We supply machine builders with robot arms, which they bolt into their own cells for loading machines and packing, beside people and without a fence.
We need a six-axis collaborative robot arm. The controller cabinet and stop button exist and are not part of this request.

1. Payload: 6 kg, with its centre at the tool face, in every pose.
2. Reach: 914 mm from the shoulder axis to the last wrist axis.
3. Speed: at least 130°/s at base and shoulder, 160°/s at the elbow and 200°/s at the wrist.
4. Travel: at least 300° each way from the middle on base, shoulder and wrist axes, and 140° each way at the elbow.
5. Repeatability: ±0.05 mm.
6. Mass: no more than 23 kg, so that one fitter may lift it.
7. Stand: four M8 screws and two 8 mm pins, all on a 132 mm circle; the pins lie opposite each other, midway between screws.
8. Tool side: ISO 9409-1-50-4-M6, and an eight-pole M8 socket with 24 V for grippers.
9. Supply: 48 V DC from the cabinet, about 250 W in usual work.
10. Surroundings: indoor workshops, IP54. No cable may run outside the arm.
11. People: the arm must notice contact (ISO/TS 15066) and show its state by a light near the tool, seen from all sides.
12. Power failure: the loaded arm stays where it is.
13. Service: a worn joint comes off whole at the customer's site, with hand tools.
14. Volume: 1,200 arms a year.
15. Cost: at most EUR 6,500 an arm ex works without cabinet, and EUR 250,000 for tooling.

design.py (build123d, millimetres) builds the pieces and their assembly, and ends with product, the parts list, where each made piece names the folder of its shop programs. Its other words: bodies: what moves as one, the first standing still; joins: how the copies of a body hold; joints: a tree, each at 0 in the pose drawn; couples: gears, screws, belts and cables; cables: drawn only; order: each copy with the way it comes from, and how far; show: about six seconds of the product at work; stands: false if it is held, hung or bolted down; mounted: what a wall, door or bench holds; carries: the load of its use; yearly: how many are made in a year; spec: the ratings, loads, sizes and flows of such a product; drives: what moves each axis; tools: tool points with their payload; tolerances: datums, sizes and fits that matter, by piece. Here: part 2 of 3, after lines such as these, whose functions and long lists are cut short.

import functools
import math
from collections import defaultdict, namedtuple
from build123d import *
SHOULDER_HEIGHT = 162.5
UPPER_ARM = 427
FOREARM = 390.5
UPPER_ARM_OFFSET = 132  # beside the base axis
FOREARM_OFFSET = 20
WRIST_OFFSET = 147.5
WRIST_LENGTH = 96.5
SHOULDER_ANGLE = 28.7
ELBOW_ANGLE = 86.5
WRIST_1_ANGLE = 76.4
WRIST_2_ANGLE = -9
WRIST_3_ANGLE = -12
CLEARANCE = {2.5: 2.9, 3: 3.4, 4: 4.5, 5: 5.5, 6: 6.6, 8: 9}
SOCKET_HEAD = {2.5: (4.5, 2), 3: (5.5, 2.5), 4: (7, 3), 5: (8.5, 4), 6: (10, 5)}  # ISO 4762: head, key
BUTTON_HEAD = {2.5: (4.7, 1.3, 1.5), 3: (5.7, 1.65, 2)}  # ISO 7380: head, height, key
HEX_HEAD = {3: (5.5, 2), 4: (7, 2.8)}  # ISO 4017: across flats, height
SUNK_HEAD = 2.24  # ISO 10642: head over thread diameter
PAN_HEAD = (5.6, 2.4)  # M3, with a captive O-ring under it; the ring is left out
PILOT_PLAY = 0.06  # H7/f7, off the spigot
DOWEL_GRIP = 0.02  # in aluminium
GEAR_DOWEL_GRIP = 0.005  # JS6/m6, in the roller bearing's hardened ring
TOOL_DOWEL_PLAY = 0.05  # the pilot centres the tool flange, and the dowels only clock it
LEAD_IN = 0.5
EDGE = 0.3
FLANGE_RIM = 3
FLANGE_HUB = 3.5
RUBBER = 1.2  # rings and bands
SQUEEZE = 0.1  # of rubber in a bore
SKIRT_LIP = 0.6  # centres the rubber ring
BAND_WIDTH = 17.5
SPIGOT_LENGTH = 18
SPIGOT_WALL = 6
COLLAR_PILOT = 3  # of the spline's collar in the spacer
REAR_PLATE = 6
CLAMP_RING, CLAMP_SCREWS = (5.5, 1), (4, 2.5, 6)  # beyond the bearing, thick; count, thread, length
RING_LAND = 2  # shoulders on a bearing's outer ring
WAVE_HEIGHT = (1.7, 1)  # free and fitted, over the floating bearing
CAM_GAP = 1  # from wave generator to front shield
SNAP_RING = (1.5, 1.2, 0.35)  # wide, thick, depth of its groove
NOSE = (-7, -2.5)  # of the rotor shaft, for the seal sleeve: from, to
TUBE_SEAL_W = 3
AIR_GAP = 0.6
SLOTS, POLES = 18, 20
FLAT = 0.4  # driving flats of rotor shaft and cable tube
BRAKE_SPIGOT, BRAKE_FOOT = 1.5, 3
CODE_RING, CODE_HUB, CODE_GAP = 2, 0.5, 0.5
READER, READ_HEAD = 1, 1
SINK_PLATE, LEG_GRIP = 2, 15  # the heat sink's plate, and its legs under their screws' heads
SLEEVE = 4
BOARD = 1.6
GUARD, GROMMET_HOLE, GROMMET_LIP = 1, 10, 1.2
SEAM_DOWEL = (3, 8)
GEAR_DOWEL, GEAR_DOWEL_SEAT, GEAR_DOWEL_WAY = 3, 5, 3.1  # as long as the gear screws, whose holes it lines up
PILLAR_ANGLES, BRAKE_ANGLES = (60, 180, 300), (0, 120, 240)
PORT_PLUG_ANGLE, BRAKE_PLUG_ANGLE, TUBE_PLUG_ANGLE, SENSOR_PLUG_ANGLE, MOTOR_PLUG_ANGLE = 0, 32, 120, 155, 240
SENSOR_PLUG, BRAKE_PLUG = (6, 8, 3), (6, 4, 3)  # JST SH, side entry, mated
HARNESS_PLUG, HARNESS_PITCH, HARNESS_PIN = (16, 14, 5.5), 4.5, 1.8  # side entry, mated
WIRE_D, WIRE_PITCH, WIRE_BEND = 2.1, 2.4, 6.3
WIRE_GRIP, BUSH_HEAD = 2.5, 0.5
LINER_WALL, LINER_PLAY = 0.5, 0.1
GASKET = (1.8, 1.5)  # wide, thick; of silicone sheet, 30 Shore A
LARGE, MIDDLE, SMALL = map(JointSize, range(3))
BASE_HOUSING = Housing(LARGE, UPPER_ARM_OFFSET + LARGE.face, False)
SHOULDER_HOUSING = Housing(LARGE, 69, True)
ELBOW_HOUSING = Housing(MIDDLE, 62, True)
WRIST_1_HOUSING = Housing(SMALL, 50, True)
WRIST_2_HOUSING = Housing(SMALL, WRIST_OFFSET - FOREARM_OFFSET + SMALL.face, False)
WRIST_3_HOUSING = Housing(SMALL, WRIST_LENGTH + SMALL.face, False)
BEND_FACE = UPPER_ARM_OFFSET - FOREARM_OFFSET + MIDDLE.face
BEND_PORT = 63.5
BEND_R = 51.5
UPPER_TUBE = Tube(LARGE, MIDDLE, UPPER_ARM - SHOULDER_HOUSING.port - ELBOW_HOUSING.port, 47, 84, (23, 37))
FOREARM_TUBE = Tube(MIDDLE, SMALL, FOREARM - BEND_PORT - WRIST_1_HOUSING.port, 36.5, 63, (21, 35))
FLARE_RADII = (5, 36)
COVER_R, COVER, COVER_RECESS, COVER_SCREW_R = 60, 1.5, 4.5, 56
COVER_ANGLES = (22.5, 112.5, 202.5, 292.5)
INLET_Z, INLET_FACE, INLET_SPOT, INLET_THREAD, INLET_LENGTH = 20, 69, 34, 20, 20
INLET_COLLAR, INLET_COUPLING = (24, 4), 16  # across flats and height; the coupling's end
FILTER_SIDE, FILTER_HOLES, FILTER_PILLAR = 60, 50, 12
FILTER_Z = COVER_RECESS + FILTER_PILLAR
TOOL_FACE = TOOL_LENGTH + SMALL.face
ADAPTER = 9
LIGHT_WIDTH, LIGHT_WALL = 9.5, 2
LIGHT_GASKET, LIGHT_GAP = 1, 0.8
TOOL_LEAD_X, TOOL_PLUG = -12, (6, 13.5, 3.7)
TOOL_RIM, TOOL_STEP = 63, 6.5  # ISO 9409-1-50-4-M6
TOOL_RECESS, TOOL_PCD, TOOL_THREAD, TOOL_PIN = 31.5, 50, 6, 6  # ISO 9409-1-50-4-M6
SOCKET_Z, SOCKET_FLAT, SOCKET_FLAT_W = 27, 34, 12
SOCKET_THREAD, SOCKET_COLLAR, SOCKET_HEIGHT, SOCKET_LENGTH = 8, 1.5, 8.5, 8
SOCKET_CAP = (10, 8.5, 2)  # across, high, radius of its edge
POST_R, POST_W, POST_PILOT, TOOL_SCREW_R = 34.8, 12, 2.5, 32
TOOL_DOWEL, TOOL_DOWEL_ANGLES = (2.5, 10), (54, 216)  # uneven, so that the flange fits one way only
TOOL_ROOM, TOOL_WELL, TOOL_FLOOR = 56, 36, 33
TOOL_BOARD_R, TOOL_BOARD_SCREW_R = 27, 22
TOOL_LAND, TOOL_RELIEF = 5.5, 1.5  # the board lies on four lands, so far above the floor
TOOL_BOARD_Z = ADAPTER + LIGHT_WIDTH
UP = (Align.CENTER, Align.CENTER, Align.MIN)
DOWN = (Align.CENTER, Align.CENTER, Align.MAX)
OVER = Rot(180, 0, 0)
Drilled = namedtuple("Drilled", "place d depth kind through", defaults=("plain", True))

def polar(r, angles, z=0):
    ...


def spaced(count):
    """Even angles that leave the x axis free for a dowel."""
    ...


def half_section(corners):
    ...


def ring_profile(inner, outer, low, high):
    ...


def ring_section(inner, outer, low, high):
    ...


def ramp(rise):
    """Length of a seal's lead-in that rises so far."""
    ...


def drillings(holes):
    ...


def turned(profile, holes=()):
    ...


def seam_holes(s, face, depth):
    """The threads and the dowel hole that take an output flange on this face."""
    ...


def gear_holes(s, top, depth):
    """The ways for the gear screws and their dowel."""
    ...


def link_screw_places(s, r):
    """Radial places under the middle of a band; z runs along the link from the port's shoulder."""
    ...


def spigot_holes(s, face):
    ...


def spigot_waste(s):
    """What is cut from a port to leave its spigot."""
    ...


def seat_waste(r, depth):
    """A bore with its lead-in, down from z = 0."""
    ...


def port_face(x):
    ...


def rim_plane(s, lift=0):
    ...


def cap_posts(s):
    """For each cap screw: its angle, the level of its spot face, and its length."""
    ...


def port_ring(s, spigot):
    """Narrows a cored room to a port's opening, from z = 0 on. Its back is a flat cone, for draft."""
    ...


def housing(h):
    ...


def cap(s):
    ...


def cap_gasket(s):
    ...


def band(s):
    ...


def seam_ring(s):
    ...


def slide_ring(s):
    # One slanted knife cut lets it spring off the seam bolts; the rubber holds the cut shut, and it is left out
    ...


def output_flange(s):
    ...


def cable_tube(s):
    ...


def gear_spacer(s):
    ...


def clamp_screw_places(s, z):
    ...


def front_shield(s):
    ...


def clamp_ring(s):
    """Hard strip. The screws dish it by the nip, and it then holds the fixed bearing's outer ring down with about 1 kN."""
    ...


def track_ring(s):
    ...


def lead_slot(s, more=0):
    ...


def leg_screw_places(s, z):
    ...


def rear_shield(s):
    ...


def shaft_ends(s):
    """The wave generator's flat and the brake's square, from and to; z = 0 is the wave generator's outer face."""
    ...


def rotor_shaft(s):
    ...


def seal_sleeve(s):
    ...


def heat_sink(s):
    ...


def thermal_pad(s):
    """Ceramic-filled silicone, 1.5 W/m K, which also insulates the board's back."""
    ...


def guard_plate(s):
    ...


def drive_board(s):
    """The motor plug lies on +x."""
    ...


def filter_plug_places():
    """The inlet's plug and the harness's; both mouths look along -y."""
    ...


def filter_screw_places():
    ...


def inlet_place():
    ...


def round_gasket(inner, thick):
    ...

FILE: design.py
# ---- Links
def tube_profile(t):
    wide, narrow, (start, end) = t.wide, t.narrow, t.flare
    seat, bore = SPIGOT_LENGTH + 1, t.bore / 2
    return [
        (wide.spigot_d / 2, 0, LEAD_IN), (wide.radius - RUBBER, 0), (wide.radius - RUBBER, BAND_WIDTH), (wide.radius, BAND_WIDTH),
        (wide.radius, start, "R", FLARE_RADII[0]), (t.radius, end, "R", FLARE_RADII[1]),
        (t.radius, t.length - BAND_WIDTH), (narrow.radius - RUBBER, t.length - BAND_WIDTH), (narrow.radius - RUBBER, t.length),
        (narrow.spigot_d / 2, t.length, LEAD_IN), (narrow.spigot_d / 2, t.length - seat), (bore, t.length - seat - 1),
        (bore, end - 2), (wide.spigot_d / 2, seat),
    ]


def tube_ends(t):
    return (t.wide, Location()), (t.narrow, Pos(0, 0, t.length) * Rot(180, 0, 0))


def tube_holes(t):
    return [
        Drilled(end * at, CLEARANCE[s.link_screws[1]], s.radius - s.spigot_d / 2, "sunk")
        for s, end in tube_ends(t)
        for at in link_screw_places(s, s.radius - RUBBER)
    ]


def make_upper_arm_tube():
    return turned(tube_profile(UPPER_TUBE), tube_holes(UPPER_TUBE))


def make_forearm_tube():
    return turned(tube_profile(FOREARM_TUBE), tube_holes(FOREARM_TUBE))


def knee(radius, top, port):
    """A quarter bend from +z round to +x."""
    with BuildPart() as body:
        with BuildLine(Plane.XZ):
            Line((0, top), (0, BEND_R))
            RadiusArc((0, BEND_R), (BEND_R, 0), -BEND_R)
            Line((BEND_R, 0), (port, 0))
        with BuildSketch(Plane.XY.offset(top)):
            Circle(radius)
        sweep()
    return body.part


def bend_skin():
    with BuildPart() as skin:
        add(knee(MIDDLE.radius, BEND_FACE, BEND_PORT + SPIGOT_LENGTH))
        add(port_face(BEND_PORT) * spigot_waste(MIDDLE), mode=Mode.SUBTRACT)
    return skin.part


def bend_room(past=2):
    s = MIDDLE
    with BuildPart() as room:
        add(knee(s.radius - s.wall, BEND_FACE + past, BEND_PORT + SPIGOT_LENGTH + past))
        for plane, spigot in ((Plane.XY.offset(BEND_FACE - s.port_ring), False), (Plane.YZ.offset(BEND_PORT - SPIGOT_WALL), True)):
            add(plane.location * port_ring(s, spigot), mode=Mode.SUBTRACT)
    return room.part


def bend_holes():
    return seam_holes(MIDDLE, Pos(0, 0, BEND_FACE) * Rot(0, 0, 180), MIDDLE.port_ring + 3) + spigot_holes(MIDDLE, port_face(BEND_PORT))


def make_elbow_bend():
    with BuildPart() as piece:
        add(bend_skin())
        add(bend_room(), mode=Mode.SUBTRACT)
        add(Pos(0, 0, BEND_FACE) * seat_waste(MIDDLE.port_bore / 2, MIDDLE.pilot + 1), mode=Mode.SUBTRACT)
        add(drillings(bend_holes()), mode=Mode.SUBTRACT)
    return piece.part


# ---- Tool unit
def tool_adapter_profile():
    s, bore = SMALL, SMALL.port_bore / 2
    return [(bore, 0, LEAD_IN), (s.radius, 0, EDGE), (s.radius, ADAPTER), (POST_R, ADAPTER, EDGE), (POST_R, ADAPTER - POST_PILOT), (bore, ADAPTER - POST_PILOT)]


def tool_screw_places():
    return [at * Rot(180, 0, 0) for at in polar(TOOL_SCREW_R, spaced(4))]


def tool_dowel_places(z):
    return [at * Rot(180, 0, 0) for at in polar(TOOL_SCREW_R, TOOL_DOWEL_ANGLES, z)]


def tool_adapter_holes():
    return [
        *seam_holes(SMALL, Rot(180, 0, 0), ADAPTER - POST_PILOT),
        *(Drilled(at, CLEARANCE[3], ADAPTER - POST_PILOT) for at in tool_screw_places()),
        *(Drilled(at, 6, 3.2, "flat", False) for at in tool_screw_places()),
        *(Drilled(at, TOOL_DOWEL[0] - DOWEL_GRIP, ADAPTER - POST_PILOT, "reamed") for at in tool_dowel_places(0)),
    ]


def make_tool_adapter():
    return turned(tool_adapter_profile(), tool_adapter_holes())


def light_ring_profile():
    r, draft, top = SMALL.radius, 0.1, LIGHT_WIDTH - 2 * LIGHT_GAP
    return [(r - LIGHT_WALL, 0), (r, 0), (r - draft, top), (r - LIGHT_WALL + draft, top)]


def make_light_gasket():
    return round_gasket(SMALL.radius - (LIGHT_WALL + GASKET[0]) / 2, LIGHT_GASKET)


def make_light_ring():
    return turned(light_ring_profile())


def tool_flange_profile():
    r, post, rim = SMALL.radius, POST_R - PILOT_PLAY / 2, (TOOL_RIM - PILOT_PLAY / 2) / 2
    low, step = ADAPTER - POST_PILOT, TOOL_FACE - TOOL_STEP
    return [
        (TOOL_ROOM / 2, low), (post, low, LEAD_IN), (post, TOOL_BOARD_Z), (r, TOOL_BOARD_Z), (r, step, 1.5), (rim, step), (rim, TOOL_FACE, 1),
        (TOOL_RECESS / 2, TOOL_FACE, LEAD_IN), (TOOL_RECESS / 2, step), (0, step), (0, TOOL_FLOOR),
        (TOOL_WELL / 2, TOOL_FLOOR), (TOOL_WELL / 2, TOOL_BOARD_Z), (TOOL_ROOM / 2, TOOL_BOARD_Z),
    ]


def socket_place():
    return Pos(SOCKET_FLAT, 0, SOCKET_Z) * Rot(0, 90, 0)


def tool_flange_holes():
    return [
        *(Drilled(at, TOOL_THREAD, 9, "tapped", False) for at in polar(TOOL_PCD / 2, spaced(4), TOOL_FACE)),
        Drilled(Pos(TOOL_PCD / 2, 0, TOOL_FACE), TOOL_PIN, 6, "reamed", False),
        *(Drilled(Pos(0, 0, ADAPTER - POST_PILOT) * at, 3, 10, "tapped", False) for at in tool_screw_places()),
        *(Drilled(at, TOOL_DOWEL[0] + TOOL_DOWEL_PLAY, TOOL_DOWEL[1] / 2, "reamed", False) for at in tool_dowel_places(ADAPTER - POST_PILOT)),
        *(Drilled(at * Rot(180, 0, 0), 2.5, 5.5, "tapped", False) for at in polar(TOOL_BOARD_SCREW_R, spaced(4), TOOL_BOARD_Z)),
        Drilled(socket_place(), SOCKET_THREAD, SOCKET_FLAT - TOOL_WELL / 2 + 1, "tapped"),
    ]


def light_window():
    """Width of the two crossing slots that leave four posts and let the lamps shine on the ring."""
    return round(math.sqrt(2) * TOOL_SCREW_R - POST_W)


def board_relief(inward=0):
    """The sunk floor under the tool board, round its four lands."""
    with BuildSketch() as sketch:
        Circle(TOOL_BOARD_R + 0.5 - inward)
        with Locations(polar(TOOL_BOARD_SCREW_R + 5, spaced(4))):
            SlotCenterToCenter(10, TOOL_LAND + 2 * inward, mode=Mode.SUBTRACT)
        if not inward:
            fillet([v for v in sketch.vertices() if math.hypot(v.X, v.Y) > TOOL_BOARD_R and abs(v.Y) > 0.01], 2.2)
    return sketch.sketch


def make_tool_flange():
    with BuildPart() as piece:
        revolve(half_section(tool_flange_profile()), Axis.Z)
        with BuildSketch():
            Rectangle(light_window(), 3 * SMALL.radius)
            Rectangle(3 * SMALL.radius, light_window())
        extrude(amount=TOOL_BOARD_Z, mode=Mode.SUBTRACT)
        extrude(board_relief(), TOOL_BOARD_Z + TOOL_RELIEF, mode=Mode.SUBTRACT)
        with Locations(socket_place()):
            Box(SOCKET_FLAT_W, SMALL.radius, SOCKET_HEIGHT, align=UP, mode=Mode.SUBTRACT)
        add(drillings(tool_flange_holes()), mode=Mode.SUBTRACT)
    return piece.part


# ---- Bought units of a joint
def roller_inner_holes(s):
    (count, thread, length), (cup_count, cup_thread, cup_length) = s.output_screws, s.cup_screws
    return [
        *(Drilled(at * Rot(180, 0, 0), thread, length - 2, "tapped") for at in polar(s.output_r, spaced(count))),
        *(Drilled(at, cup_thread, cup_length - 2, "tapped") for at in polar(s.cup_r, spaced(cup_count), s.roller_h - 1)),
    ]


def roller_outer_holes(s):
    count, thread, _ = s.gear_screws
    return [Drilled(at, thread, s.roller_thread, "tapped") for at in polar(s.gear_r, spaced(count), s.roller_h)]


def roller_inner_ring(s):
    """With its row of crossed rollers, which runs in the outer ring's vee."""
    r, top, mid, vee = s.roller_d / 2, s.roller_h, 0.4 * s.roller_h, s.roller / math.sqrt(2)
    return turned([
        (s.hub_d / 2, ramp(EDGE)), (s.hub_d / 2 + EDGE, 0), (r, 0),
        (r, mid - vee), (r + vee, mid), (r, mid + vee), (r, top - EDGE), (s.cup_boss[0] / 2, top - EDGE),
        (s.cup_boss[0] / 2, top - 1), (s.gear_bore / 2, top - 1), (s.gear_bore / 2, FLANGE_HUB + EDGE), (s.hub_d / 2, FLANGE_HUB + EDGE),
    ], roller_inner_holes(s))


def roller_outer_ring(s):
    r, top, mid, vee = s.roller_d / 2 + 0.1, s.roller_h, 0.4 * s.roller_h, s.roller / math.sqrt(2)
    rim, seat = s.bore_r, Drilled(Pos(s.gear_r, 0, top), GEAR_DOWEL - GEAR_DOWEL_GRIP, GEAR_DOWEL_SEAT)
    return turned([(r, 0.5), (rim, 0.5, LEAD_IN), (rim, top, LEAD_IN), (r, top), (r, mid + vee), (r + vee, mid), (r, mid - vee)], [*roller_outer_holes(s), seat])


def flexspline(s):
    (boss_d, boss_t), r, top = s.cup_boss, s.cup_d / 2, s.cup_length - 0.5
    count, thread, _ = s.cup_screws
    return turned(
        [(s.gear_bore / 2, 0), (boss_d / 2, 0, EDGE), (boss_d / 2, 2), (r, 2, "R", 1.5), (r, top), (r - 0.6, top), (r - 0.6, 2.6, "R", 0.9),
         (boss_d / 2, 2.6), (boss_d / 2, boss_t), (s.gear_bore / 2, boss_t)],
        [Drilled(at, CLEARANCE[thread], boss_t) for at in polar(s.cup_r, spaced(count), boss_t)],
    )


def circular_spline(s):
    """Its ground collar reaches through the housing's web into the spacer."""
    r, clear, collar = s.cup_d / 2 + 0.1, s.cup_d / 2 + 0.5, s.cup_way / 2
    end = s.spacer_top - s.groove_w - COLLAR_PILOT - s.web_top
    return turned([
        (r, 0), (clear, 0), (clear, end), (collar - EDGE, end), (collar, end + ramp(EDGE)), (collar, 0),
        (s.bore_r, 0, EDGE), (s.bore_r, s.spline_w, EDGE), (r, s.spline_w, EDGE),
    ], gear_holes(s, s.spline_w, s.spline_w))


def o_ring(bore, cord):
    with BuildPart() as piece:
        Torus((bore + cord) / 2, cord / 2)
    return piece.part


def flatted_bore(d):
    with BuildSketch() as sketch:
        Circle(d / 2)
        with Locations((d / 2 - FLAT + PILOT_PLAY / 2, 0)):
            Rectangle(2, d, align=(Align.MIN, Align.CENTER), mode=Mode.SUBTRACT)
    return sketch.sketch


def squared_bore(s, d):
    with BuildSketch() as sketch:
        Circle(d / 2)
        Rectangle(s.square, s.square, mode=Mode.INTERSECT)
    return sketch.sketch


def wave_generator(s):
    r, top = s.cup_d / 2 - 0.7, shaft_ends(s)[0][1]
    with BuildPart() as piece:
        revolve(half_section([(0, 0), (r, 0, LEAD_IN), (r, top, LEAD_IN), (0, top)]), Axis.Z)
        for low in (0, top - 1):  # the ball track of the flexible bearing
            revolve(ring_section(0.8 * r, 0.93 * r, low, low + 1), Axis.Z, mode=Mode.SUBTRACT)
        extrude(flatted_bore(s.shaft_end), top, mode=Mode.SUBTRACT)
    return piece.part


def circlip(s):
    r, thick = s.circlip[0] / 2, s.circlip[1]
    with BuildPart() as piece:
        with BuildSketch():
            Circle(r + 2.2)
            with Locations((-r - 1.7, 2.7), (-r - 1.7, -2.7)):
                Circle(1.9)
                Circle(0.85, mode=Mode.SUBTRACT)
            Circle(r, mode=Mode.SUBTRACT)
            Rectangle(2 * r, 2, align=(Align.MAX, Align.CENTER), mode=Mode.SUBTRACT)
        extrude(amount=-thick)
    return piece.part


def snap_ring(s):
    wide, thick, deep = SNAP_RING
    with BuildPart() as piece:
        with BuildSketch():
            Circle(s.journal / 2 - deep + wide)
            Circle(s.journal / 2 - deep, mode=Mode.SUBTRACT)
            Rectangle(s.journal, 2, align=(Align.MAX, Align.CENTER), mode=Mode.SUBTRACT)
        extrude(amount=thick)
    return piece.part


def stator(s):
    inner, outer = s.stator_bore / 2 + 1.3, s.bore_r - 1.6
    with BuildPart() as piece:
        revolve(half_section([(inner, -s.winding, 0.7), (outer, -s.winding, 0.7), (outer, s.stack + s.winding, 0.7), (inner, s.stack + s.winding, 0.7)]), Axis.Z)
        with PolarLocations((inner + outer) / 2, SLOTS, 180 / SLOTS):  # between the coils
            Box(outer - inner + 2, 1, 4 * s.stack, mode=Mode.SUBTRACT)
        revolve(ring_section(s.stator_bore / 2, s.bore_r - PILOT_PLAY / 2, 0, s.stack), Axis.Z)
    return piece.part


def rotor(s):
    r, tall = s.stator_bore / 2 - AIR_GAP, s.rotor_top - s.rotor_z
    with BuildPart() as piece:
        revolve(ring_section(s.rotor_bore / 2, r, 0, tall), Axis.Z)
        chamfer(piece.edges().filter_by(GeomType.CIRCLE).group_by(SortBy.RADIUS)[0], LEAD_IN)
        with PolarLocations(r, POLES):  # between the magnets
            Box(r - s.rotor_bore / 2, 0.5, tall, align=UP, mode=Mode.SUBTRACT)
    return piece.part


def ball_track(bore, d, width, play):
    r, mid, ball = (bore + 0.32 * (d - bore)) / 2 + play, width / 2, min(1.4, (d - bore) / 6)
    return [(r, 0), (r, mid - ball), (r + ball, mid, "R", ball + 0.1), (r, mid + ball), (r, width)]


def bearing_inner_ring(bore, d, width):
    """With its row of balls, which runs in the outer ring's groove."""
    return turned([(bore / 2, 0, EDGE), *ball_track(bore, d, width, 0), (bore / 2, width, EDGE)])


def bearing_outer_ring(bore, d, width):
    return turned([(d / 2, 0, EDGE), (d / 2, width, EDGE), *ball_track(bore, d, width, 0.1)[::-1]])


def lip_seal(shaft, d, width):
    lip, r, case = shaft / 2 - 0.3, (d + SQUEEZE) / 2, min(1, (d - shaft) / 6)
    return turned([(lip, 0.5), (lip + 0.8, 0.3), (lip + 1.2, width - 1), (r - case, width - 1), (r - case, 0), (r, 0, EDGE), (r, width), (lip + 0.6, width), (lip, 1)])


def wave_washer(s):
    """At its free height, so that it stands as far into the bearing's outer ring as into the brake's spigot."""
    (waves, strip, _), (free, fitted), rim = s.wave_washer, WAVE_HEIGHT, s.bearing_d / 2 - 0.2
    turns = [math.radians(7.5 * k) for k in range(48)]
    edges = (
        Edge.make_spline([(r * math.cos(a), r * math.sin(a), (fitted - strip + (free - strip) * math.cos(waves * a)) / 2) for a in turns], periodic=True)
        for r in (rim - RING_LAND, rim)
    )
    with BuildPart() as piece:
        extrude(Face.make_surface_from_curves(*edges), strip, dir=(0, 0, 1))
    return piece.part


def brake_scallops(s):
    with BuildSketch() as sketch:
        with Locations(polar(s.brake_screw_r + 3, BRAKE_ANGLES)):
            SlotCenterToCenter(6, s.small_thread + 4)
    return sketch.sketch


def brake_body(s):
    """Coil pot with its springs and armature, and the stop plate on a rim above the disc. Its spigot backs the floating bearing's wave washer."""
    bore, pilot, land, top = s.journal / 2 + 1, (s.bearing_d - PILOT_PLAY / 2) / 2, s.bearing_d / 2 - RING_LAND, s.brake_h
    with BuildPart() as piece:
        revolve(half_section([
            (bore, 0), (land, 0), (land, -BRAKE_SPIGOT), (pilot, -BRAKE_SPIGOT, EDGE), (pilot, 0), (s.brake_r, 0), (s.brake_r, top, EDGE), (bore, top),
        ]), Axis.Z)
        revolve(ring_section(bore, s.brake_r - 2, top - 3.5, top - 1.5), Axis.Z, mode=Mode.SUBTRACT)
        revolve(ring_section(s.brake_r - 1, s.brake_r, top - 5.3, top - 5), Axis.Z, mode=Mode.SUBTRACT)  # the armature's air gap
        extrude(Pos(0, 0, BRAKE_FOOT) * brake_scallops(s), top, mode=Mode.SUBTRACT)
        add(drillings(Drilled(at, CLEARANCE[s.small_thread], BRAKE_FOOT) for at in polar(s.brake_screw_r, BRAKE_ANGLES, BRAKE_FOOT)), mode=Mode.SUBTRACT)
    return piece.part


def brake_disc(s):
    with BuildPart() as piece:
        revolve(ring_section(0, s.brake_screw_r - 4, s.brake_h - 3.4, s.brake_h - 1.6), Axis.Z)
        extrude(squared_bore(s, s.journal), s.brake_h, mode=Mode.SUBTRACT)
    return piece.part


def motor_code_ring(s):
    with BuildPart() as piece:
        Cylinder(s.code_r, CODE_RING, align=UP)
        extrude(squared_bore(s, s.ring_seat), CODE_RING, mode=Mode.SUBTRACT)
    return piece.part


def output_code_ring(s):
    """Its hub sits on the cable tube's cone, and the tube's bearing holds it there."""
    bore, mouth = s.tube_end / 2, s.tube_d / 2
    low = -ramp(mouth - bore)
    with BuildPart() as piece:
        Cylinder(s.code_r, CODE_RING, align=UP)
        Cylinder(bore + 0.7, CODE_RING + CODE_HUB, align=UP)
        extrude(flatted_bore(s.tube_end), CODE_RING + CODE_HUB, mode=Mode.SUBTRACT)
        revolve(half_section([(bore, 0), (mouth, low), (mouth + 1, low), (mouth + 1, 0)]), Axis.Z)
    return piece.part


def encoder_reader(s):
    """One board between the two code rings. Each face has two opposed heads, whose mean is free of the ring's run-out."""
    with BuildPart() as piece:
        with BuildSketch():
            Circle(s.reader_r)
            Circle(s.shaft_end / 2, mode=Mode.SUBTRACT)
            with Locations(polar(s.brake_screw_r, BRAKE_ANGLES)):
                Circle(s.small_thread / 2 + 0.1, mode=Mode.SUBTRACT)
        extrude(amount=READER)
        with Locations(polar(s.code_r - 2, (90, 270), READER / 2)):
            Box(4, 5, READER + 2 * READ_HEAD)
    return piece.part


def motor_plug(s):
    """A shrouded header with its keyed, latched plug."""
    with BuildPart() as piece:
        Box(s.plug_w, 5 * s.plug_pitch + 1, s.plug_h - 6, align=UP)
        Box(s.plug_w - 1.4, 5 * s.plug_pitch, s.plug_h, align=UP)
        with Locations((s.plug_w / 2 - 0.5, 0)):
            Box(1, s.plug_pitch, s.plug_h - 0.5, align=UP)
    return piece.part


def side_plug(size):
    with BuildPart() as piece:
        Box(*size, align=UP)
        chamfer(piece.edges().filter_by(Axis.X).group_by(Axis.Z)[-1], LEAD_IN)
    return piece.part


def make_arm_harness_plug():
    return side_plug(HARNESS_PLUG)


def make_brake_plug():
    return side_plug(BRAKE_PLUG)


def make_sensor_plug():
    return side_plug(SENSOR_PLUG)


def make_tool_plug():
    return side_plug(TOOL_PLUG)


def trefoil(k, turn=0):
    """Where one of the three wires lies in their bundle."""
    return Vector(WIRE_PITCH / math.sqrt(3), 0).rotate(Axis.Z, 120 * k + turn)


def wire_grip(profile):
    # Slit to each hole; squeezed into its seat, it grips the three wires. The holes are drawn as fitted
    with BuildPart() as piece:
        revolve(half_section(profile), Axis.Z)
        with Locations(*(trefoil(k) for k in range(3))):
            Hole(WIRE_D / 2)
    return piece.part


def make_arm_grommet():
    neck, rim, lip, top = GROMMET_HOLE / 2 + SQUEEZE, GROMMET_HOLE / 2 + 1.5, GROMMET_LIP, GUARD + GROMMET_LIP
    return wire_grip([(0, -lip), (rim, -lip, 0.7), (rim, 0), (neck, 0), (neck, GUARD), (rim, GUARD), (rim, top, 0.7), (0, top)])


def cable_bush(s):
    """Its socket grips the liner's end."""
    r, socket, floor = s.bush_d / 2, (s.tube_bore - LINER_PLAY) / 2 - SQUEEZE, WIRE_GRIP - BUSH_HEAD
    return wire_grip([
        (0, -BUSH_HEAD), (r + 1.5, -BUSH_HEAD), (r + 1.5, 0), (r + SQUEEZE, 0), (r + SQUEEZE, s.pilot, EDGE), (socket, s.pilot, EDGE), (socket, floor), (0, floor),
    ])


def tube_liner(s):
    """Keeps the wires off the cable tube's bore and both its mouths."""
    r = (s.tube_bore - LINER_PLAY) / 2
    return turned(ring_profile(r - LINER_WALL, r, 0, s.liner))


def lead_bush(s):
    with BuildPart() as piece:
        extrude(lead_slot(s, SQUEEZE / 2), REAR_PLATE)
        extrude(Pos(0, 0, REAR_PLATE) * lead_slot(s, 0.5), 0.6)
        extrude(lead_slot(s, -0.4), 2 * REAR_PLATE, mode=Mode.SUBTRACT)
    return piece.part


def make_inlet_socket():
    r, (across, collar), top = INLET_THREAD / 2, INLET_COLLAR, INLET_COUPLING
    with BuildPart() as piece:
        revolve(half_section([(0, -INLET_LENGTH), (r, -INLET_LENGTH, LEAD_IN), (r, top, LEAD_IN), (r - 1.5, top), (r - 1.5, collar), (0, collar)]), Axis.Z)
        extrude(key_socket(across, 0), collar)
        with Locations(polar(r / 2, spaced(6), collar)):
            Cylinder(1, 9, align=UP)
    return piece.part


def make_tool_socket():
    r, collar, top = SOCKET_THREAD / 2, SOCKET_COLLAR, SOCKET_HEIGHT
    with BuildPart() as piece:
        revolve(half_section([
            (0, -SOCKET_LENGTH), (r, -SOCKET_LENGTH, LEAD_IN), (r, 0), (r + 1.5, 0), (r + 1.5, collar), (r, collar),
            (r, top, EDGE), (r - 0.8, top), (r - 0.8, top - 1), (0, top - 1),
        ]), Axis.Z)
        with Locations(Pos(0, 0, top), *polar(2, spaced(7), top)):
            Cylinder(0.35, 5, align=DOWN, mode=Mode.SUBTRACT)
    return piece.part


def make_socket_cap():
    (across, tall, edge), r = SOCKET_CAP, SOCKET_THREAD / 2
    return turned([(r, 0, EDGE), (across / 2, 0), (across / 2, tall, "R", edge), (0, tall), (0, tall - 1), (r, tall - 1)])


# ---- Fasteners
STUD, PILLAR_BORE = 8, 7


def shank(d, length):
    return [(0, -length), (d / 2, -length, 0.12 * d)]


def key_socket(across, top):
    with BuildSketch(Plane.XY.offset(top)) as sketch:
        RegularPolygon(across / 2, 6, major_radius=False)
    return sketch.sketch


def socket_screw(d, length):
    head, key = SOCKET_HEAD[d]
    with BuildPart() as screw:
        revolve(half_section([*shank(d, length), (d / 2, 0), (head / 2, 0), (head / 2, d, 0.1 * d), (0, d)]), Axis.Z)
        extrude(key_socket(key, d), -0.55 * d, mode=Mode.SUBTRACT)
    return screw.part


def button_screw(d, length):
    head, tall, key = BUTTON_HEAD[d]
    with BuildPart() as screw:
        revolve(half_section([*shank(d, length), (d / 2, 0), (head / 2, 0), (head / 2, 0.2 * tall), (0.38 * head, 0.7 * tall), (0.23 * head, tall), (0, tall)]), Axis.Z)
        extrude(key_socket(key, tall), -0.6 * tall, mode=Mode.SUBTRACT)
    return screw.part


def sunk_screw(d, length):
    head = SUNK_HEAD * d / 2
    with BuildPart() as screw:
        revolve(half_section([*shank(d, length), (d / 2, d / 2 - head), (head, 0), (0, 0)]), Axis.Z)
        extrude(key_socket((d + 1) / 2, 0), -0.44 * d, mode=Mode.SUBTRACT)
    return screw.part


def pan_screw(d, length):
    head, tall = PAN_HEAD
    with BuildPart() as screw:
        revolve(half_section([*shank(d, length), (d / 2, 0), (head / 2, 0), (head / 2, tall, "R", tall / 2), (0, tall)]), Axis.Z)
        with BuildSketch(Plane.XY.offset(tall)):
            Rectangle(d, 0.7)
            Rectangle(0.7, d)
        extrude(amount=-0.6 * tall, mode=Mode.SUBTRACT)
    return screw.part


def hex_bolt(d, length):
    across, tall = HEX_HEAD[d]
    with BuildPart() as bolt:
        revolve(half_section([*shank(d, length), (d / 2, 0), (0, 0)]), Axis.Z)
        extrude(key_socket(across, 0), tall)
    return bolt.part

def pillar(d, length):
    with BuildPart() as piece:
        extrude(key_socket(d + 2.5, 0), length)
        Cylinder(d / 2, STUD, align=DOWN)
        with Locations((0, 0, length)):
            Hole(d / 2, PILLAR_BORE)
    return piece.part


def make_filter_pillar():
    with BuildPart() as piece:
        extrude(key_socket(5.5, 0), FILTER_PILLAR)
        Hole(1.5)
    return piece.part


def sleeve(d, length):
    return turned(ring_profile(d / 2 + 0.1, d / 2 + 1.25, 0, length))


def dowel(d, length):
    return turned([(0, 0), (d / 2, 0, 0.1 * d), (d / 2, length, 0.1 * d), (0, length)])


# ---- The pieces that come in several sizes
def make_base_housing():
    return housing(BASE_HOUSING)


def make_shoulder_housing():
    return housing(SHOULDER_HOUSING)


def make_elbow_housing():
    return housing(ELBOW_HOUSING)


def make_wrist_1_housing():
    return housing(WRIST_1_HOUSING)


def make_wrist_2_housing():
    return housing(WRIST_2_HOUSING)


def make_wrist_3_housing():
    return housing(WRIST_3_HOUSING)


def make_large_cap():
    return cap(LARGE)


def make_large_cap_gasket():
    return cap_gasket(LARGE)


def make_large_band():
    return band(LARGE)


def make_large_seam_ring():
    return seam_ring(LARGE)


def make_large_slide_ring():
    return slide_ring(LARGE)


def make_large_output_flange():
    return output_flange(LARGE)


def make_large_cable_tube():
    return cable_tube(LARGE)


def make_large_gear_spacer():
    return gear_spacer(LARGE)


def make_large_front_shield():
    return front_shield(LARGE)


def make_large_clamp_ring():
    return clamp_ring(LARGE)


def make_large_track_ring():
    return track_ring(LARGE)


def make_large_gear_o_ring():
    return o_ring(LARGE.cup_way, LARGE.cord)


def make_large_hub_o_ring():
    return o_ring(LARGE.hub_step, LARGE.cord)


def make_large_tube_liner():
    return tube_liner(LARGE)


def make_large_rear_shield():
    return rear_shield(LARGE)


def make_large_heat_sink():
    return heat_sink(LARGE)


def make_large_rotor_shaft():
    return rotor_shaft(LARGE)


def make_large_roller_inner_ring():
    return roller_inner_ring(LARGE)


def make_large_roller_outer_ring():
    return roller_outer_ring(LARGE)


def make_large_flexspline():
    return flexspline(LARGE)


def make_large_circular_spline():
    return circular_spline(LARGE)


def make_large_wave_generator():
    return wave_generator(LARGE)


def make_large_stator():
    return stator(LARGE)


def make_large_rotor():
    return rotor(LARGE)


def make_large_bearing_inner_ring():
    return bearing_inner_ring(*LARGE.bearing)


def make_large_bearing_outer_ring():
    return bearing_outer_ring(*LARGE.bearing)


def make_large_lip_seal():
    return lip_seal(LARGE.track_d, LARGE.seal_d, LARGE.seal_w)


def make_large_wave_washer():
    return wave_washer(LARGE)


def make_large_circlip():
    return circlip(LARGE)


def make_large_snap_ring():
    return snap_ring(LARGE)


def make_large_gear_dowel():
    return dowel(GEAR_DOWEL, LARGE.gear_screws[2])


def make_large_brake_body():
    return brake_body(LARGE)


def make_large_brake_disc():
    return brake_disc(LARGE)


def make_large_motor_code_ring():
    return motor_code_ring(LARGE)


def make_large_output_code_ring():
    return output_code_ring(LARGE)


def make_large_encoder_reader():
    return encoder_reader(LARGE)


def make_large_cable_bush():
    return cable_bush(LARGE)


def make_large_lead_bush():
    return lead_bush(LARGE)


def make_middle_cap():
    return cap(MIDDLE)


def make_middle_cap_gasket():
    return cap_gasket(MIDDLE)


def make_middle_band():
    return band(MIDDLE)


def make_middle_seam_ring():
    return seam_ring(MIDDLE)


def make_middle_slide_ring():
    return slide_ring(MIDDLE)


def make_middle_output_flange():
    return output_flange(MIDDLE)


def make_middle_cable_tube():
    return cable_tube(MIDDLE)


def make_middle_gear_spacer():
    return gear_spacer(MIDDLE)


def make_middle_front_shield():
    return front_shield(MIDDLE)


def make_middle_clamp_ring():
    return clamp_ring(MIDDLE)


def make_middle_track_ring():
    return track_ring(MIDDLE)


def make_middle_gear_o_ring():
    return o_ring(MIDDLE.cup_way, MIDDLE.cord)


def make_middle_hub_o_ring():
    return o_ring(MIDDLE.hub_step, MIDDLE.cord)


def make_middle_tube_liner():
    return tube_liner(MIDDLE)


def make_middle_rear_shield():
    return rear_shield(MIDDLE)


def make_middle_heat_sink():
    return heat_sink(MIDDLE)


def make_middle_rotor_shaft():
    return rotor_shaft(MIDDLE)


def make_middle_roller_inner_ring():
    return roller_inner_ring(MIDDLE)


def make_middle_roller_outer_ring():
    return roller_outer_ring(MIDDLE)


def make_middle_flexspline():
    return flexspline(MIDDLE)


def make_middle_circular_spline():
    return circular_spline(MIDDLE)


def make_middle_wave_generator():
    return wave_generator(MIDDLE)


def make_middle_stator():
    return stator(MIDDLE)


def make_middle_rotor():
    return rotor(MIDDLE)


def make_middle_bearing_inner_ring():
    return bearing_inner_ring(*MIDDLE.bearing)


def make_middle_bearing_outer_ring():
    return bearing_outer_ring(*MIDDLE.bearing)


def make_middle_lip_seal():
    return lip_seal(MIDDLE.track_d, MIDDLE.seal_d, MIDDLE.seal_w)


def make_middle_wave_washer():
    return wave_washer(MIDDLE)


def make_middle_circlip():
    return circlip(MIDDLE)


def make_middle_snap_ring():
    return snap_ring(MIDDLE)


def make_middle_gear_dowel():
    return dowel(GEAR_DOWEL, MIDDLE.gear_screws[2])


def make_middle_brake_body():
    return brake_body(MIDDLE)


def make_middle_brake_disc():
    return brake_disc(MIDDLE)


def make_middle_motor_code_ring():
    return motor_code_ring(MIDDLE)


def make_middle_output_code_ring():
    return output_code_ring(MIDDLE)


def make_middle_encoder_reader():
    return encoder_reader(MIDDLE)


def make_middle_cable_bush():
    return cable_bush(MIDDLE)


def make_middle_lead_bush():
    return lead_bush(MIDDLE)


def make_small_cap():
    return cap(SMALL)


def make_small_cap_gasket():
    return cap_gasket(SMALL)


def make_small_band():
    return band(SMALL)


def make_small_seam_ring():
    return seam_ring(SMALL)


def make_small_slide_ring():
    return slide_ring(SMALL)


def make_small_output_flange():
    return output_flange(SMALL)


def make_small_cable_tube():
    return cable_tube(SMALL)


def make_small_gear_spacer():
    return gear_spacer(SMALL)


def make_small_front_shield():
    return front_shield(SMALL)


def make_small_clamp_ring():
    return clamp_ring(SMALL)


def make_small_track_ring():
    return track_ring(SMALL)


def make_small_gear_o_ring():
    return o_ring(SMALL.cup_way, SMALL.cord)


def make_small_hub_o_ring():
    return o_ring(SMALL.hub_step, SMALL.cord)


def make_small_tube_liner():
    return tube_liner(SMALL)


def make_small_rear_shield():
    return rear_shield(SMALL)


def make_small_heat_sink():
    return heat_sink(SMALL)


def make_small_rotor_shaft():
    return rotor_shaft(SMALL)


def make_small_roller_inner_ring():
    return roller_inner_ring(SMALL)


def make_small_roller_outer_ring():
    return roller_outer_ring(SMALL)


def make_small_flexspline():
    return flexspline(SMALL)


def make_small_circular_spline():
    return circular_spline(SMALL)


def make_small_wave_generator():
    return wave_generator(SMALL)


def make_small_stator():
    return stator(SMALL)


def make_small_rotor():
    return rotor(SMALL)


def make_small_bearing_inner_ring():
    return bearing_inner_ring(*SMALL.bearing)


def make_small_bearing_outer_ring():
    return bearing_outer_ring(*SMALL.bearing)


def make_small_lip_seal():
    return lip_seal(SMALL.track_d, SMALL.seal_d, SMALL.seal_w)


def make_small_wave_washer():
    return wave_washer(SMALL)


def make_small_circlip():
    return circlip(SMALL)


def make_small_snap_ring():
    return snap_ring(SMALL)


def make_small_gear_dowel():
    return dowel(GEAR_DOWEL, SMALL.gear_screws[2])


def make_small_brake_body():
    return brake_body(SMALL)


def make_small_brake_disc():
    return brake_disc(SMALL)


def make_small_motor_code_ring():
    return motor_code_ring(SMALL)


def make_small_output_code_ring():
    return output_code_ring(SMALL)


def make_small_encoder_reader():
    return encoder_reader(SMALL)


def make_small_cable_bush():
    return cable_bush(SMALL)


def make_small_lead_bush():
    return lead_bush(SMALL)


def make_arm_drive_board():
    return drive_board(LARGE)


def make_arm_guard_plate():
    return guard_plate(LARGE)


def make_arm_thermal_pad():
    return thermal_pad(LARGE)


def make_arm_seal_sleeve():
    return seal_sleeve(LARGE)


def make_arm_motor_plug():
    return motor_plug(LARGE)


def make_arm_tube_seal():
    return lip_seal(LARGE.tube_d, LARGE.tube_seal_d, TUBE_SEAL_W)


def make_arm_tube_bearing_inner_ring():
    return bearing_inner_ring(*LARGE.tube_bearing)


def make_arm_tube_bearing_outer_ring():
    return bearing_outer_ring(*LARGE.tube_bearing)


def make_wrist_drive_board():
    return drive_board(SMALL)


def make_wrist_guard_plate():
    return guard_plate(SMALL)


def make_wrist_thermal_pad():
    return thermal_pad(SMALL)


def make_wrist_seal_sleeve():
    return seal_sleeve(SMALL)


def make_wrist_motor_plug():
    return motor_plug(SMALL)


def make_wrist_tube_seal():
    return lip_seal(SMALL.tube_d, SMALL.tube_seal_d, TUBE_SEAL_W)


def make_wrist_tube_bearing_inner_ring():
    return bearing_inner_ring(*SMALL.tube_bearing)


def make_wrist_tube_bearing_outer_ring():
    return bearing_outer_ring(*SMALL.tube_bearing)


def make_seam_dowel():
    return dowel(*SEAM_DOWEL)


def make_tool_dowel():
    return dowel(*TOOL_DOWEL)


def make_button_screw_m3x6():
    return button_screw(3, 6)


def make_socket_screw_m5x12():
    return socket_screw(5, 12)


def make_hexagon_bolt_m4x12():
    return hex_bolt(4, 12)


def make_socket_screw_m6x12():
    return socket_screw(6, 12)


def make_socket_screw_m4x40():
    return socket_screw(4, 40)


def make_socket_screw_m3x12():
    return socket_screw(3, 12)


def make_socket_screw_m3x20():
    return socket_screw(3, 20)


def make_button_screw_m3x12():
    return button_screw(3, 12)


def make_countersunk_screw_m5x12():
    return sunk_screw(5, 12)


def make_countersunk_screw_m4x10():
    return sunk_screw(4, 10)


def make_socket_screw_m4x10():
    return socket_screw(4, 10)


def make_socket_screw_m5x10():
    return socket_screw(5, 10)


def make_socket_screw_m3x35():
    return socket_screw(3, 35)


def make_button_screw_m2_5x6():
    return button_screw(2.5, 6)


def make_socket_screw_m3x8():
    return socket_screw(3, 8)


def make_hexagon_bolt_m3x10():
    return hex_bolt(3, 10)


def make_socket_screw_m2_5x30():
    return socket_screw(2.5, 30)


def make_socket_screw_m2_5x20():
    return socket_screw(2.5, 20)


def make_button_screw_m2_5x12():
    return button_screw(2.5, 12)


def make_pan_screw_m3x6():
    return pan_screw(3, 6)


def make_pan_screw_m3x20():
    return pan_screw(3, 20)


def make_pan_screw_m3x45():
    return pan_screw(3, 45)


def make_pan_screw_m3x25():
    return pan_screw(3, 25)


def make_pan_screw_m3x30():
    return pan_screw(3, 30)


def make_pan_screw_m3x50():
    return pan_screw(3, 50)


def make_pillar_m3x17():
    return pillar(3, 17)


def make_sleeve_m3x4():
    return sleeve(3, 4)


def make_pillar_m3x12():
    return pillar(3, 12)


def make_pillar_m2_5x12():
    return pillar(2.5, 12)


def make_sleeve_m2_5x4():
    return sleeve(2.5, 4)


# ---- The chain of axes
def leaning(angle):
    """A direction in the arm's plane, so far to the left of upright."""
    return Vector(0, 0, 1).rotate(Axis.Y, -angle)


AWAY = Vector(0, 1, 0)
upper_way = leaning(SHOULDER_ANGLE)
fore_way = leaning(SHOULDER_ANGLE + ELBOW_ANGLE)
wrist_way = leaning(SHOULDER_ANGLE + ELBOW_ANGLE - WRIST_1_ANGLE)
tool_way = wrist_way.cross(AWAY).rotate(Axis((0, 0, 0), -wrist_way), WRIST_2_ANGLE)
socket_way = wrist_way.rotate(Axis((0, 0, 0), -tool_way), -WRIST_3_ANGLE)

J1 = Plane((0, 0, SHOULDER_HEIGHT), -AWAY, (0, 0, 1))
J2 = Plane(J1.origin - AWAY * UPPER_ARM_OFFSET, upper_way, -AWAY)
J3 = Plane(J2.origin + upper_way * UPPER_ARM, -upper_way, -AWAY)
BEND = Plane(J3.origin + AWAY * (UPPER_ARM_OFFSET - FOREARM_OFFSET), fore_way, -AWAY)
J4 = Plane(BEND.origin + fore_way * FOREARM, -fore_way, AWAY)
J5 = Plane(J4.origin - AWAY * (WRIST_OFFSET - FOREARM_OFFSET), AWAY, -wrist_way)
J6 = Plane(J5.origin + wrist_way * WRIST_LENGTH, -wrist_way, -tool_way)
TOOL = Plane(J6.origin - tool_way * SMALL.face, socket_way, tool_way)

# case, output: the links that carry the housing and the flange; dowel: the way to the flange's dowel; angle: as it stands
Module = namedtuple("Module", "name piece housing plane case output dowel angle")
MODULES = [
    Module("base", "Base housing", BASE_HOUSING, J1, "shoulder link", "foot", Vector(1, 0, 0), 0),
    Module("shoulder", "Shoulder housing", SHOULDER_HOUSING, J2, "upper arm", "shoulder link", J1.y_dir, SHOULDER_ANGLE),
    Module("elbow", "Elbow housing", ELBOW_HOUSING, J3, "upper arm", "forearm", -fore_way, ELBOW_ANGLE),
    Module("wrist 1", "Wrist 1 housing", WRIST_1_HOUSING, J4, "forearm", "wrist link 1", J5.y_dir, WRIST_1_ANGLE),
    Module("wrist 2", "Wrist 2 housing", WRIST_2_HOUSING, J5, "wrist link 1", "wrist link 2", J6.y_dir, WRIST_2_ANGLE),
    Module("wrist 3", "Wrist 3 housing", WRIST_3_HOUSING, J6, "wrist link 2", "tool", socket_way, -WRIST_3_ANGLE),
]
LINKS = ["foot", "shoulder link", "upper arm", "forearm", "wrist link 1", "wrist link 2", "tool"]

places, bodies, joins = defaultdict(list), defaultdict(list, {link: [] for link in LINKS}), []


def fit(piece, body, frame, *spots):
    """Places copies of a piece on a body, and gives their names."""
    names = []
    for spot in spots or [Location()]:
        places[piece].append(frame * spot)
        names.append(f"{piece}-{len(places[piece])}")
    bodies[body] += names
    return names


def join(how, copies, to):
    joins.extend([copy, to[0], how] for copy in copies)


def put(copies, way=None, travel=150):
    return {"put": copies} if way is None else {"put": copies, "from": way, "travel": travel}


def built_aside(name, steps, way, travel=150):
    return [{"group": name, "steps": steps}, put(["@" + name], way, travel)]


def level(z):
    return Pos(0, 0, z)


def screw_name(kind, d, length):
    return f"{kind} M{d}x{length}"


def output_plane(m):
    return Plane(m.plane.origin, m.dowel, m.plane.z_dir)


def twist(m):
    """How far the output stands turned against the housing, from the middle of the joint's range."""
    return m.angle if LINKS.index(m.case) < LINKS.index(m.output) else -m.angle


def fit_gear(m):
    """Output flange, roller bearing, cup, seam rings, housing and circular spline. Gives the steps, the housing, the seam dowel, the cup and the cable tube."""
    s, case, out, up = m.housing.size, m.plane.location, output_plane(m).location, m.plane.z_dir
    (bolt_count, *bolt), (screw_count, *screw) = s.seam_bolts, s.output_screws
    pin = fit("Seam dowel", m.output, out, Pos(s.seam_r, 0, s.face + FLANGE_RIM - SEAM_DOWEL[1]))
    flange = fit(f"{s.name} output flange", m.output, out, level(s.face))
    tube = fit(f"{s.name} cable tube", m.output, out, level(s.face))
    bush = fit(f"{s.name} cable bush", m.output, case, level(s.face - s.pilot) * Rot(0, 0, TUBE_PLUG_ANGLE + twist(m)))
    liner = fit(f"{s.name} tube liner", m.output, out, level(s.bush_z + WIRE_GRIP))
    hub_seal = fit(f"{s.name} hub O-ring", m.output, out, level(s.roller_z + FLANGE_HUB + EDGE - s.groove_w / 2))
    rollers = fit(f"{s.name} roller inner ring", m.output, out, level(s.roller_z)) + fit(f"{s.name} roller outer ring", m.case, case, level(s.roller_z))
    flange_screws = fit(screw_name("Socket screw", *screw), m.output, out, *(at * OVER for at in polar(s.output_r, spaced(screw_count), s.face)))
    bolts = fit(screw_name("Hexagon bolt", *bolt), m.output, out, *(at * Rot(0, 0, 30) for at in polar(s.seam_r, spaced(bolt_count), s.roller_z)))
    cup = fit(f"{s.name} flexspline", m.output, out, level(s.cup_z))
    cup_screws = fit(screw_name("Socket screw", *s.cup_screws[1:]), m.output, out, *polar(s.cup_r, spaced(s.cup_screws[0]), s.cup_z + s.cup_boss[1]))
    spacer = fit(f"{s.name} gear spacer", m.case, case, level(s.roller_top))
    foot_seal, collar_seal = (fit(f"{s.name} gear O-ring", m.case, case, level(z)) for z in (s.roller_top + s.gland / 2, s.spacer_top - s.groove_w / 2))
    slide = fit(f"{s.name} slide ring", m.case, case, level(s.face + FLANGE_RIM))
    ring = fit(f"{s.name} seam ring", m.case, case, level(s.skirt + SKIRT_LIP) * OVER)
    shell = fit(m.piece, m.case, case)
    gear_pin = fit(f"{s.name} gear dowel", m.case, case, Pos(s.gear_r, 0, s.roller_top - GEAR_DOWEL_SEAT))
    spline = fit(f"{s.name} circular spline", m.case, case, level(s.web_top))
    join("press", tube + bush, flange)  # the tube with retaining compound, which also seals it
    join("press", liner, bush)
    join("press", shell + slide, ring)  # the rubber is stretched round both
    join("press", gear_pin, rollers[1:])  # with retaining compound, which keeps it from walking onto the winding
    pinned = built_aside(f"{m.name} roller bearing", [put(rollers), put(gear_pin, up)], up)  # with the outer ring on the anvil
    output = [put(flange), put(tube, up), put(bush, -up), put(liner, up), put(hub_seal, up), *pinned, put(flange_screws, -up)]
    return [
        put(pin, up),
        *built_aside(f"{m.name} output", output, up),
        put(bolts, up),
        *built_aside(f"{m.name} spacer", [put(spacer), put(foot_seal, -up), put(collar_seal, up)], up),  # grease keeps the O-rings in
        put(cup, up),
        put(cup_screws, up),
        *built_aside(f"{m.name} housing", [put(shell), put(ring, -up), put(slide, -up)], up),
        put(spline, up),  # then cup, teeth and wave generator are packed with the gear's grease
    ], shell, pin, cup, tube


def fit_motor(m):
    """Shaft, motor, shields and brake. Gives the steps, the motor's two parts, the wave generator and the shaft."""
    s, case, up, spin = m.housing.size, m.plane.location, m.plane.z_dir, f"{m.name} rotor"
    count, *screw = s.gear_screws
    shaft = fit(f"{s.name} rotor shaft", spin, case, level(s.web_top))
    magnets = fit(f"{s.name} rotor", spin, case, level(s.rotor_z))
    cam = fit(f"{s.name} wave generator", spin, case, level(s.web_top))
    clip = fit(f"{s.name} circlip", spin, case, level(s.web_top))
    carrier = fit(f"{s.electrics} seal sleeve", spin, case, level(s.web_top + NOSE[0]))
    tube_seal = fit(f"{s.electrics} tube seal", spin, case, level(s.tube_seal_z))
    front, rear = (
        fit(f"{s.name} bearing inner ring", spin, case, level(z)) + fit(f"{s.name} bearing outer ring", m.case, case, level(z))
        for z in (s.front_z, s.rear_z)
    )
    keeper = fit(f"{s.name} snap ring", spin, case, level(s.rear_top))
    shield = fit(f"{s.name} front shield", m.case, case, level(s.gear_top))
    clamp = fit(f"{s.name} clamp ring", m.case, case, level(s.front_top))
    clamp_screws = fit(screw_name("Button screw", *CLAMP_SCREWS[1:]), m.case, case, *clamp_screw_places(s, s.front_top + CLAMP_RING[1]))
    track = fit(f"{s.name} track ring", spin, case, level(s.gear_top - CAM_GAP))
    seal = fit(f"{s.name} lip seal", m.case, case, level(s.gear_top))
    shield_seal = fit(f"{s.name} gear O-ring", m.case, case, level(s.gear_top + s.gland / 2))
    washer = fit(f"{s.name} wave washer", m.case, case, level(s.rear_top))
    gear_screws = fit(screw_name("Socket screw", *screw), m.case, case, *polar(s.gear_r, spaced(count), s.gear_top + s.front_plate))
    coils = fit(f"{s.name} stator", m.case, case, level(s.stack_z))
    lid = fit(f"{s.name} rear shield", m.case, case, level(s.lug_top))
    bush = fit(f"{s.name} lead bush", m.case, case, level(s.lug_top))
    lid_screws = fit("Socket screw M3x12", m.case, case, *polar(s.lug_r, s.lug_angles, s.deck))
    brake = fit(f"{s.name} brake body", m.case, case, level(s.deck)) + fit(f"{s.name} brake disc", spin, case, level(s.deck))
    pillars = fit(screw_name("Pillar", s.small_thread, s.pillar), m.case, case, *polar(s.brake_screw_r, BRAKE_ANGLES, s.deck + BRAKE_FOOT))
    join("glue", magnets, shaft)
    join("press", [front[0], rear[0]] + track + cam + carrier, shaft)
    join("press", seal, shield)
    join("press", tube_seal, carrier)
    join("glue", coils, lid)
    join("press", bush, lid)
    spindle = [  # all pressing is done on the bench, with the shaft's other end on the anvil and the ram on the bearings' inner rings
        put(shaft), put(magnets, -up), put(rear, up), put(keeper, up),
        *built_aside(f"{m.name} front shield", [put(shield), *(put(copies, up) for copies in (front, clamp, clamp_screws))], -up),
        *(put(copies, -up) for copies in (track, seal, shield_seal, cam, clip, carrier, tube_seal)),
    ]
    return [
        *built_aside(f"{m.name} spindle", spindle, up),
        put(gear_screws, up),
        *built_aside(f"{m.name} stator", [put(lid), put(bush, up), put(coils, -up)], up),
        *(put(copies, up) for copies in (lid_screws, washer, brake, pillars)),
    ], coils + magnets, cam, shaft


def fit_electrics(m, shaft, tube):
    """Encoders, heat sink, drive board and guard plate. The cap waits until the harness is plugged in."""
    s, case, out, up = m.housing.size, m.plane.location, output_plane(m).location, m.plane.z_dir
    motor_ring = fit(f"{s.name} motor code ring", f"{m.name} rotor", case, level(s.motor_ring_z))
    reader = fit(f"{s.name} encoder reader", m.case, case, level(s.reader_z))
    reader_screws = fit(screw_name("Button screw", s.small_thread, 6), m.case, case, *polar(s.brake_screw_r, BRAKE_ANGLES, s.reader_z + READER))
    output_ring = fit(f"{s.name} output code ring", m.output, out, level(s.output_ring_z))
    steady = fit(f"{s.electrics} tube bearing inner ring", m.output, out, level(s.sink_z))
    steady += fit(f"{s.electrics} tube bearing outer ring", m.case, case, level(s.sink_z))
    sink = fit(f"{s.name} heat sink", m.case, case, level(s.deck))
    sink_screws = fit(screw_name("Socket screw", s.small_thread, 20), m.case, case, *leg_screw_places(s, s.deck + LEG_GRIP))
    pad = fit(f"{s.electrics} thermal pad", m.case, case, level(s.pad_z))
    board = fit(f"{s.electrics} drive board", m.case, case, level(s.board_z) * Rot(0, 0, MOTOR_PLUG_ANGLE))
    plugs = fit("Arm harness plug", m.case, case, *polar(s.plug_r, (PORT_PLUG_ANGLE, TUBE_PLUG_ANGLE), s.board_top))
    plugs += fit("Sensor plug", m.case, case, *polar(s.side_plug_r, [SENSOR_PLUG_ANGLE], s.board_top))
    plugs += fit("Brake plug", m.case, case, *polar(s.side_plug_r, [BRAKE_PLUG_ANGLE], s.board_top))
    phases = fit(f"{s.electrics} motor plug", m.case, case, polar(s.motor_plug_r, [MOTOR_PLUG_ANGLE], s.board_z)[0] * OVER)
    sleeves = fit(screw_name("Sleeve", s.small_thread, SLEEVE), m.case, case, *polar(s.pillar_r, PILLAR_ANGLES, s.board_top))
    guard = fit(f"{s.electrics} guard plate", m.case, case, level(s.guard_z))
    eyelet = fit("Arm grommet", m.case, case, level(s.guard_z) * Rot(0, 0, TUBE_PLUG_ANGLE))
    guard_screws = fit(screw_name("Button screw", s.small_thread, 12), m.case, case, *polar(s.pillar_r, PILLAR_ANGLES, s.guard_z + GUARD))
    gasket = fit(f"{s.name} cap gasket", m.case, case, rim_plane(s).location)
    lid = fit(f"{s.name} cap", m.case, case)
    lid_screws = [fit(screw_name("Pan screw", 3, length), m.case, case, *polar(s.cap_screw_r, [angle], s.seat))[0] for angle, _, length in cap_posts(s)]
    join("glue", motor_ring, shaft)  # the square drives it; a weak retaining compound keeps it on its shoulder
    join("glue", output_ring, tube)  # the same compound; its tight fit centres it, and its flat clocks it
    join("press", steady[:1], tube)
    join("glue", pad, sink)  # its adhesive back
    join("glue", gasket, [f"{m.piece}-1"])  # its adhesive back
    join("solder", plugs + phases, board)  # the header is soldered and its plug latches; the two are one piece here
    closing.extend(put(copies, up, 70) for copies in (gasket, lid, lid_screws))
    return [
        *(put(copies, up) for copies in (motor_ring, reader, reader_screws, output_ring, steady, sink, sink_screws, pad)),
        *built_aside(f"{m.name} board", [put(board), put(plugs, up), put(phases, -up)], up),
        put(sleeves, up),
        *built_aside(f"{m.name} guard", [put(guard), put(eyelet, up)], up),
        put(guard_screws, up),
    ]


hinges, drives, couples, closing = {}, {}, [], []


def fit_module(m, seat):
    """Stacks a joint on the piece that its flange is bolted to. Gives the steps and its housing."""
    s, number = m.housing.size, MODULES.index(m)
    gear, shell, pin, cup, tube = fit_gear(m)
    motor, pair, cam, shaft = fit_motor(m)
    join("press", pin, seat)
    axis, spin = {"type": "hinge", "at": m.plane.from_local_coords((0, 0, s.roller_z)), "axis": m.plane.z_dir}, f"{m.name} rotor"
    hinges[number] = [
        {"name": m.name, "on": LINKS[number], "moves": LINKS[number + 1], "range": [-360 - m.angle, 360 - m.angle], **axis},
        {"name": spin, "on": m.case, "moves": spin, **axis},
    ]
    couples.append({"follows": spin, "drive": m.name, "ratio": -s.ratio if m.case == LINKS[number] else s.ratio, "between": cam + cup, "unit": True})
    drives[number] = {"joint": m.name, "by": pair, "rated": s.rated, "peak": s.peak, "speed": s.speed, "brake": True}
    return gear + motor + fit_electrics(m, shaft, tube), shell


def fit_base():
    """The floor with the filter board waits until the harness is plugged in."""
    here, up = Location(), Vector(0, 0, 1)
    base = fit("Base", "foot", here)
    inlet = fit("Inlet socket", "foot", inlet_place())
    cover = fit("Base cover", "foot", level(COVER_RECESS - COVER))
    pillars = fit("Filter pillar", "foot", level(COVER_RECESS), *filter_screw_places())
    gasket = fit("Base gasket", "foot", level(COVER_RECESS))
    under = fit("Pan screw M3x6", "foot", level(COVER_RECESS - COVER), *(at * OVER for at in filter_screw_places()))
    board = fit("Filter board", "foot", level(FILTER_Z))
    plugs = fit("Arm harness plug", "foot", level(FILTER_Z + BOARD), *filter_plug_places())
    above = fit("Button screw M3x6", "foot", level(FILTER_Z + BOARD), *filter_screw_places())
    screws = fit("Button screw M3x6", "foot", here, *(at * OVER for at in polar(COVER_SCREW_R, COVER_ANGLES, COVER_RECESS - COVER)))
    join("solder", plugs, board)
    join("glue", gasket, base)  # its adhesive back
    plugged = built_aside("filter board", [put(board), put(plugs, up)], up)
    floor = built_aside("base floor", [put(cover), put(pillars, up), put(under, -up), *plugged, put(above, up)], -up)
    closing.extend([put(gasket, -up), *floor, put(screws, -up)])
    return [put(base), put(inlet, AWAY)], base


def fit_tool():
    """The last section of the harness comes in wrist 3's output flange, and is plugged in through the open adapter before that is bolted on."""
    frame, back = TOOL.location, -tool_way
    flange = fit("Tool flange", "tool", frame)
    socket = fit("Tool socket", "tool", frame, socket_place())
    cap = fit("Socket cap", "tool", frame, socket_place() * level(SOCKET_COLLAR))
    board = fit("Tool board", "tool", frame, level(TOOL_BOARD_Z) * OVER)
    feed = fit("Arm harness plug", "tool", frame, level(TOOL_BOARD_Z - BOARD) * OVER * Rot(0, 0, 90))
    board_screws = fit("Button screw M2.5x6", "tool", frame, *(at * OVER for at in polar(TOOL_BOARD_SCREW_R, spaced(4), TOOL_BOARD_Z - BOARD)))
    lead = fit("Tool plug", "tool", frame, Pos(TOOL_LEAD_X, 0, TOOL_BOARD_Z))
    light = fit("Light ring", "tool", frame, level(ADAPTER + LIGHT_GAP))
    outer, inner = (fit("Light gasket", "tool", frame, level(z)) for z in (TOOL_BOARD_Z - LIGHT_GASKET, ADAPTER))
    adapter = fit("Tool adapter", "tool", frame)
    screws = fit("Socket screw M3x12", "tool", frame * level(3.2), *tool_screw_places())
    pins = fit("Tool dowel", "tool", frame, *polar(TOOL_SCREW_R, TOOL_DOWEL_ANGLES, LEAD_IN))
    join("solder", feed + lead, board)
    join("press", pins, adapter)
    plugged = built_aside("tool board", [put(board), put(feed, back), put(lead, -back)], back)
    stacked = (put(copies, back) for copies in (board_screws, outer, light, inner, adapter, pins, screws))
    return [put(flange), put(socket, socket_way), put(cap, socket_way), *plugged, *stacked], adapter


def fit_tube(piece, t, body, frame):
    """Gives the tube, and for each of its ends the steps that screw it fast and cover the screws."""
    tube, ends = fit(piece, body, frame), []
    for s, end in tube_ends(t):
        spots = [frame * end * at for at in link_screw_places(s, s.radius - RUBBER - EDGE)]
        screws = fit(screw_name("Countersunk screw", *s.link_screws[1:]), body, Location(), *spots)
        cover = fit(f"{s.name} band", body, frame * end)
        ends.append([*(put([screw], spot.z_axis.direction, 20) for screw, spot in zip(screws, spots)), put(cover, (frame * end).z_axis.direction, 25)])
    return tube, *ends


base_steps, base_seat = fit_base()
j1_steps, j1_shell = fit_module(MODULES[0], base_seat)
j2_steps, _ = fit_module(MODULES[1], j1_shell)
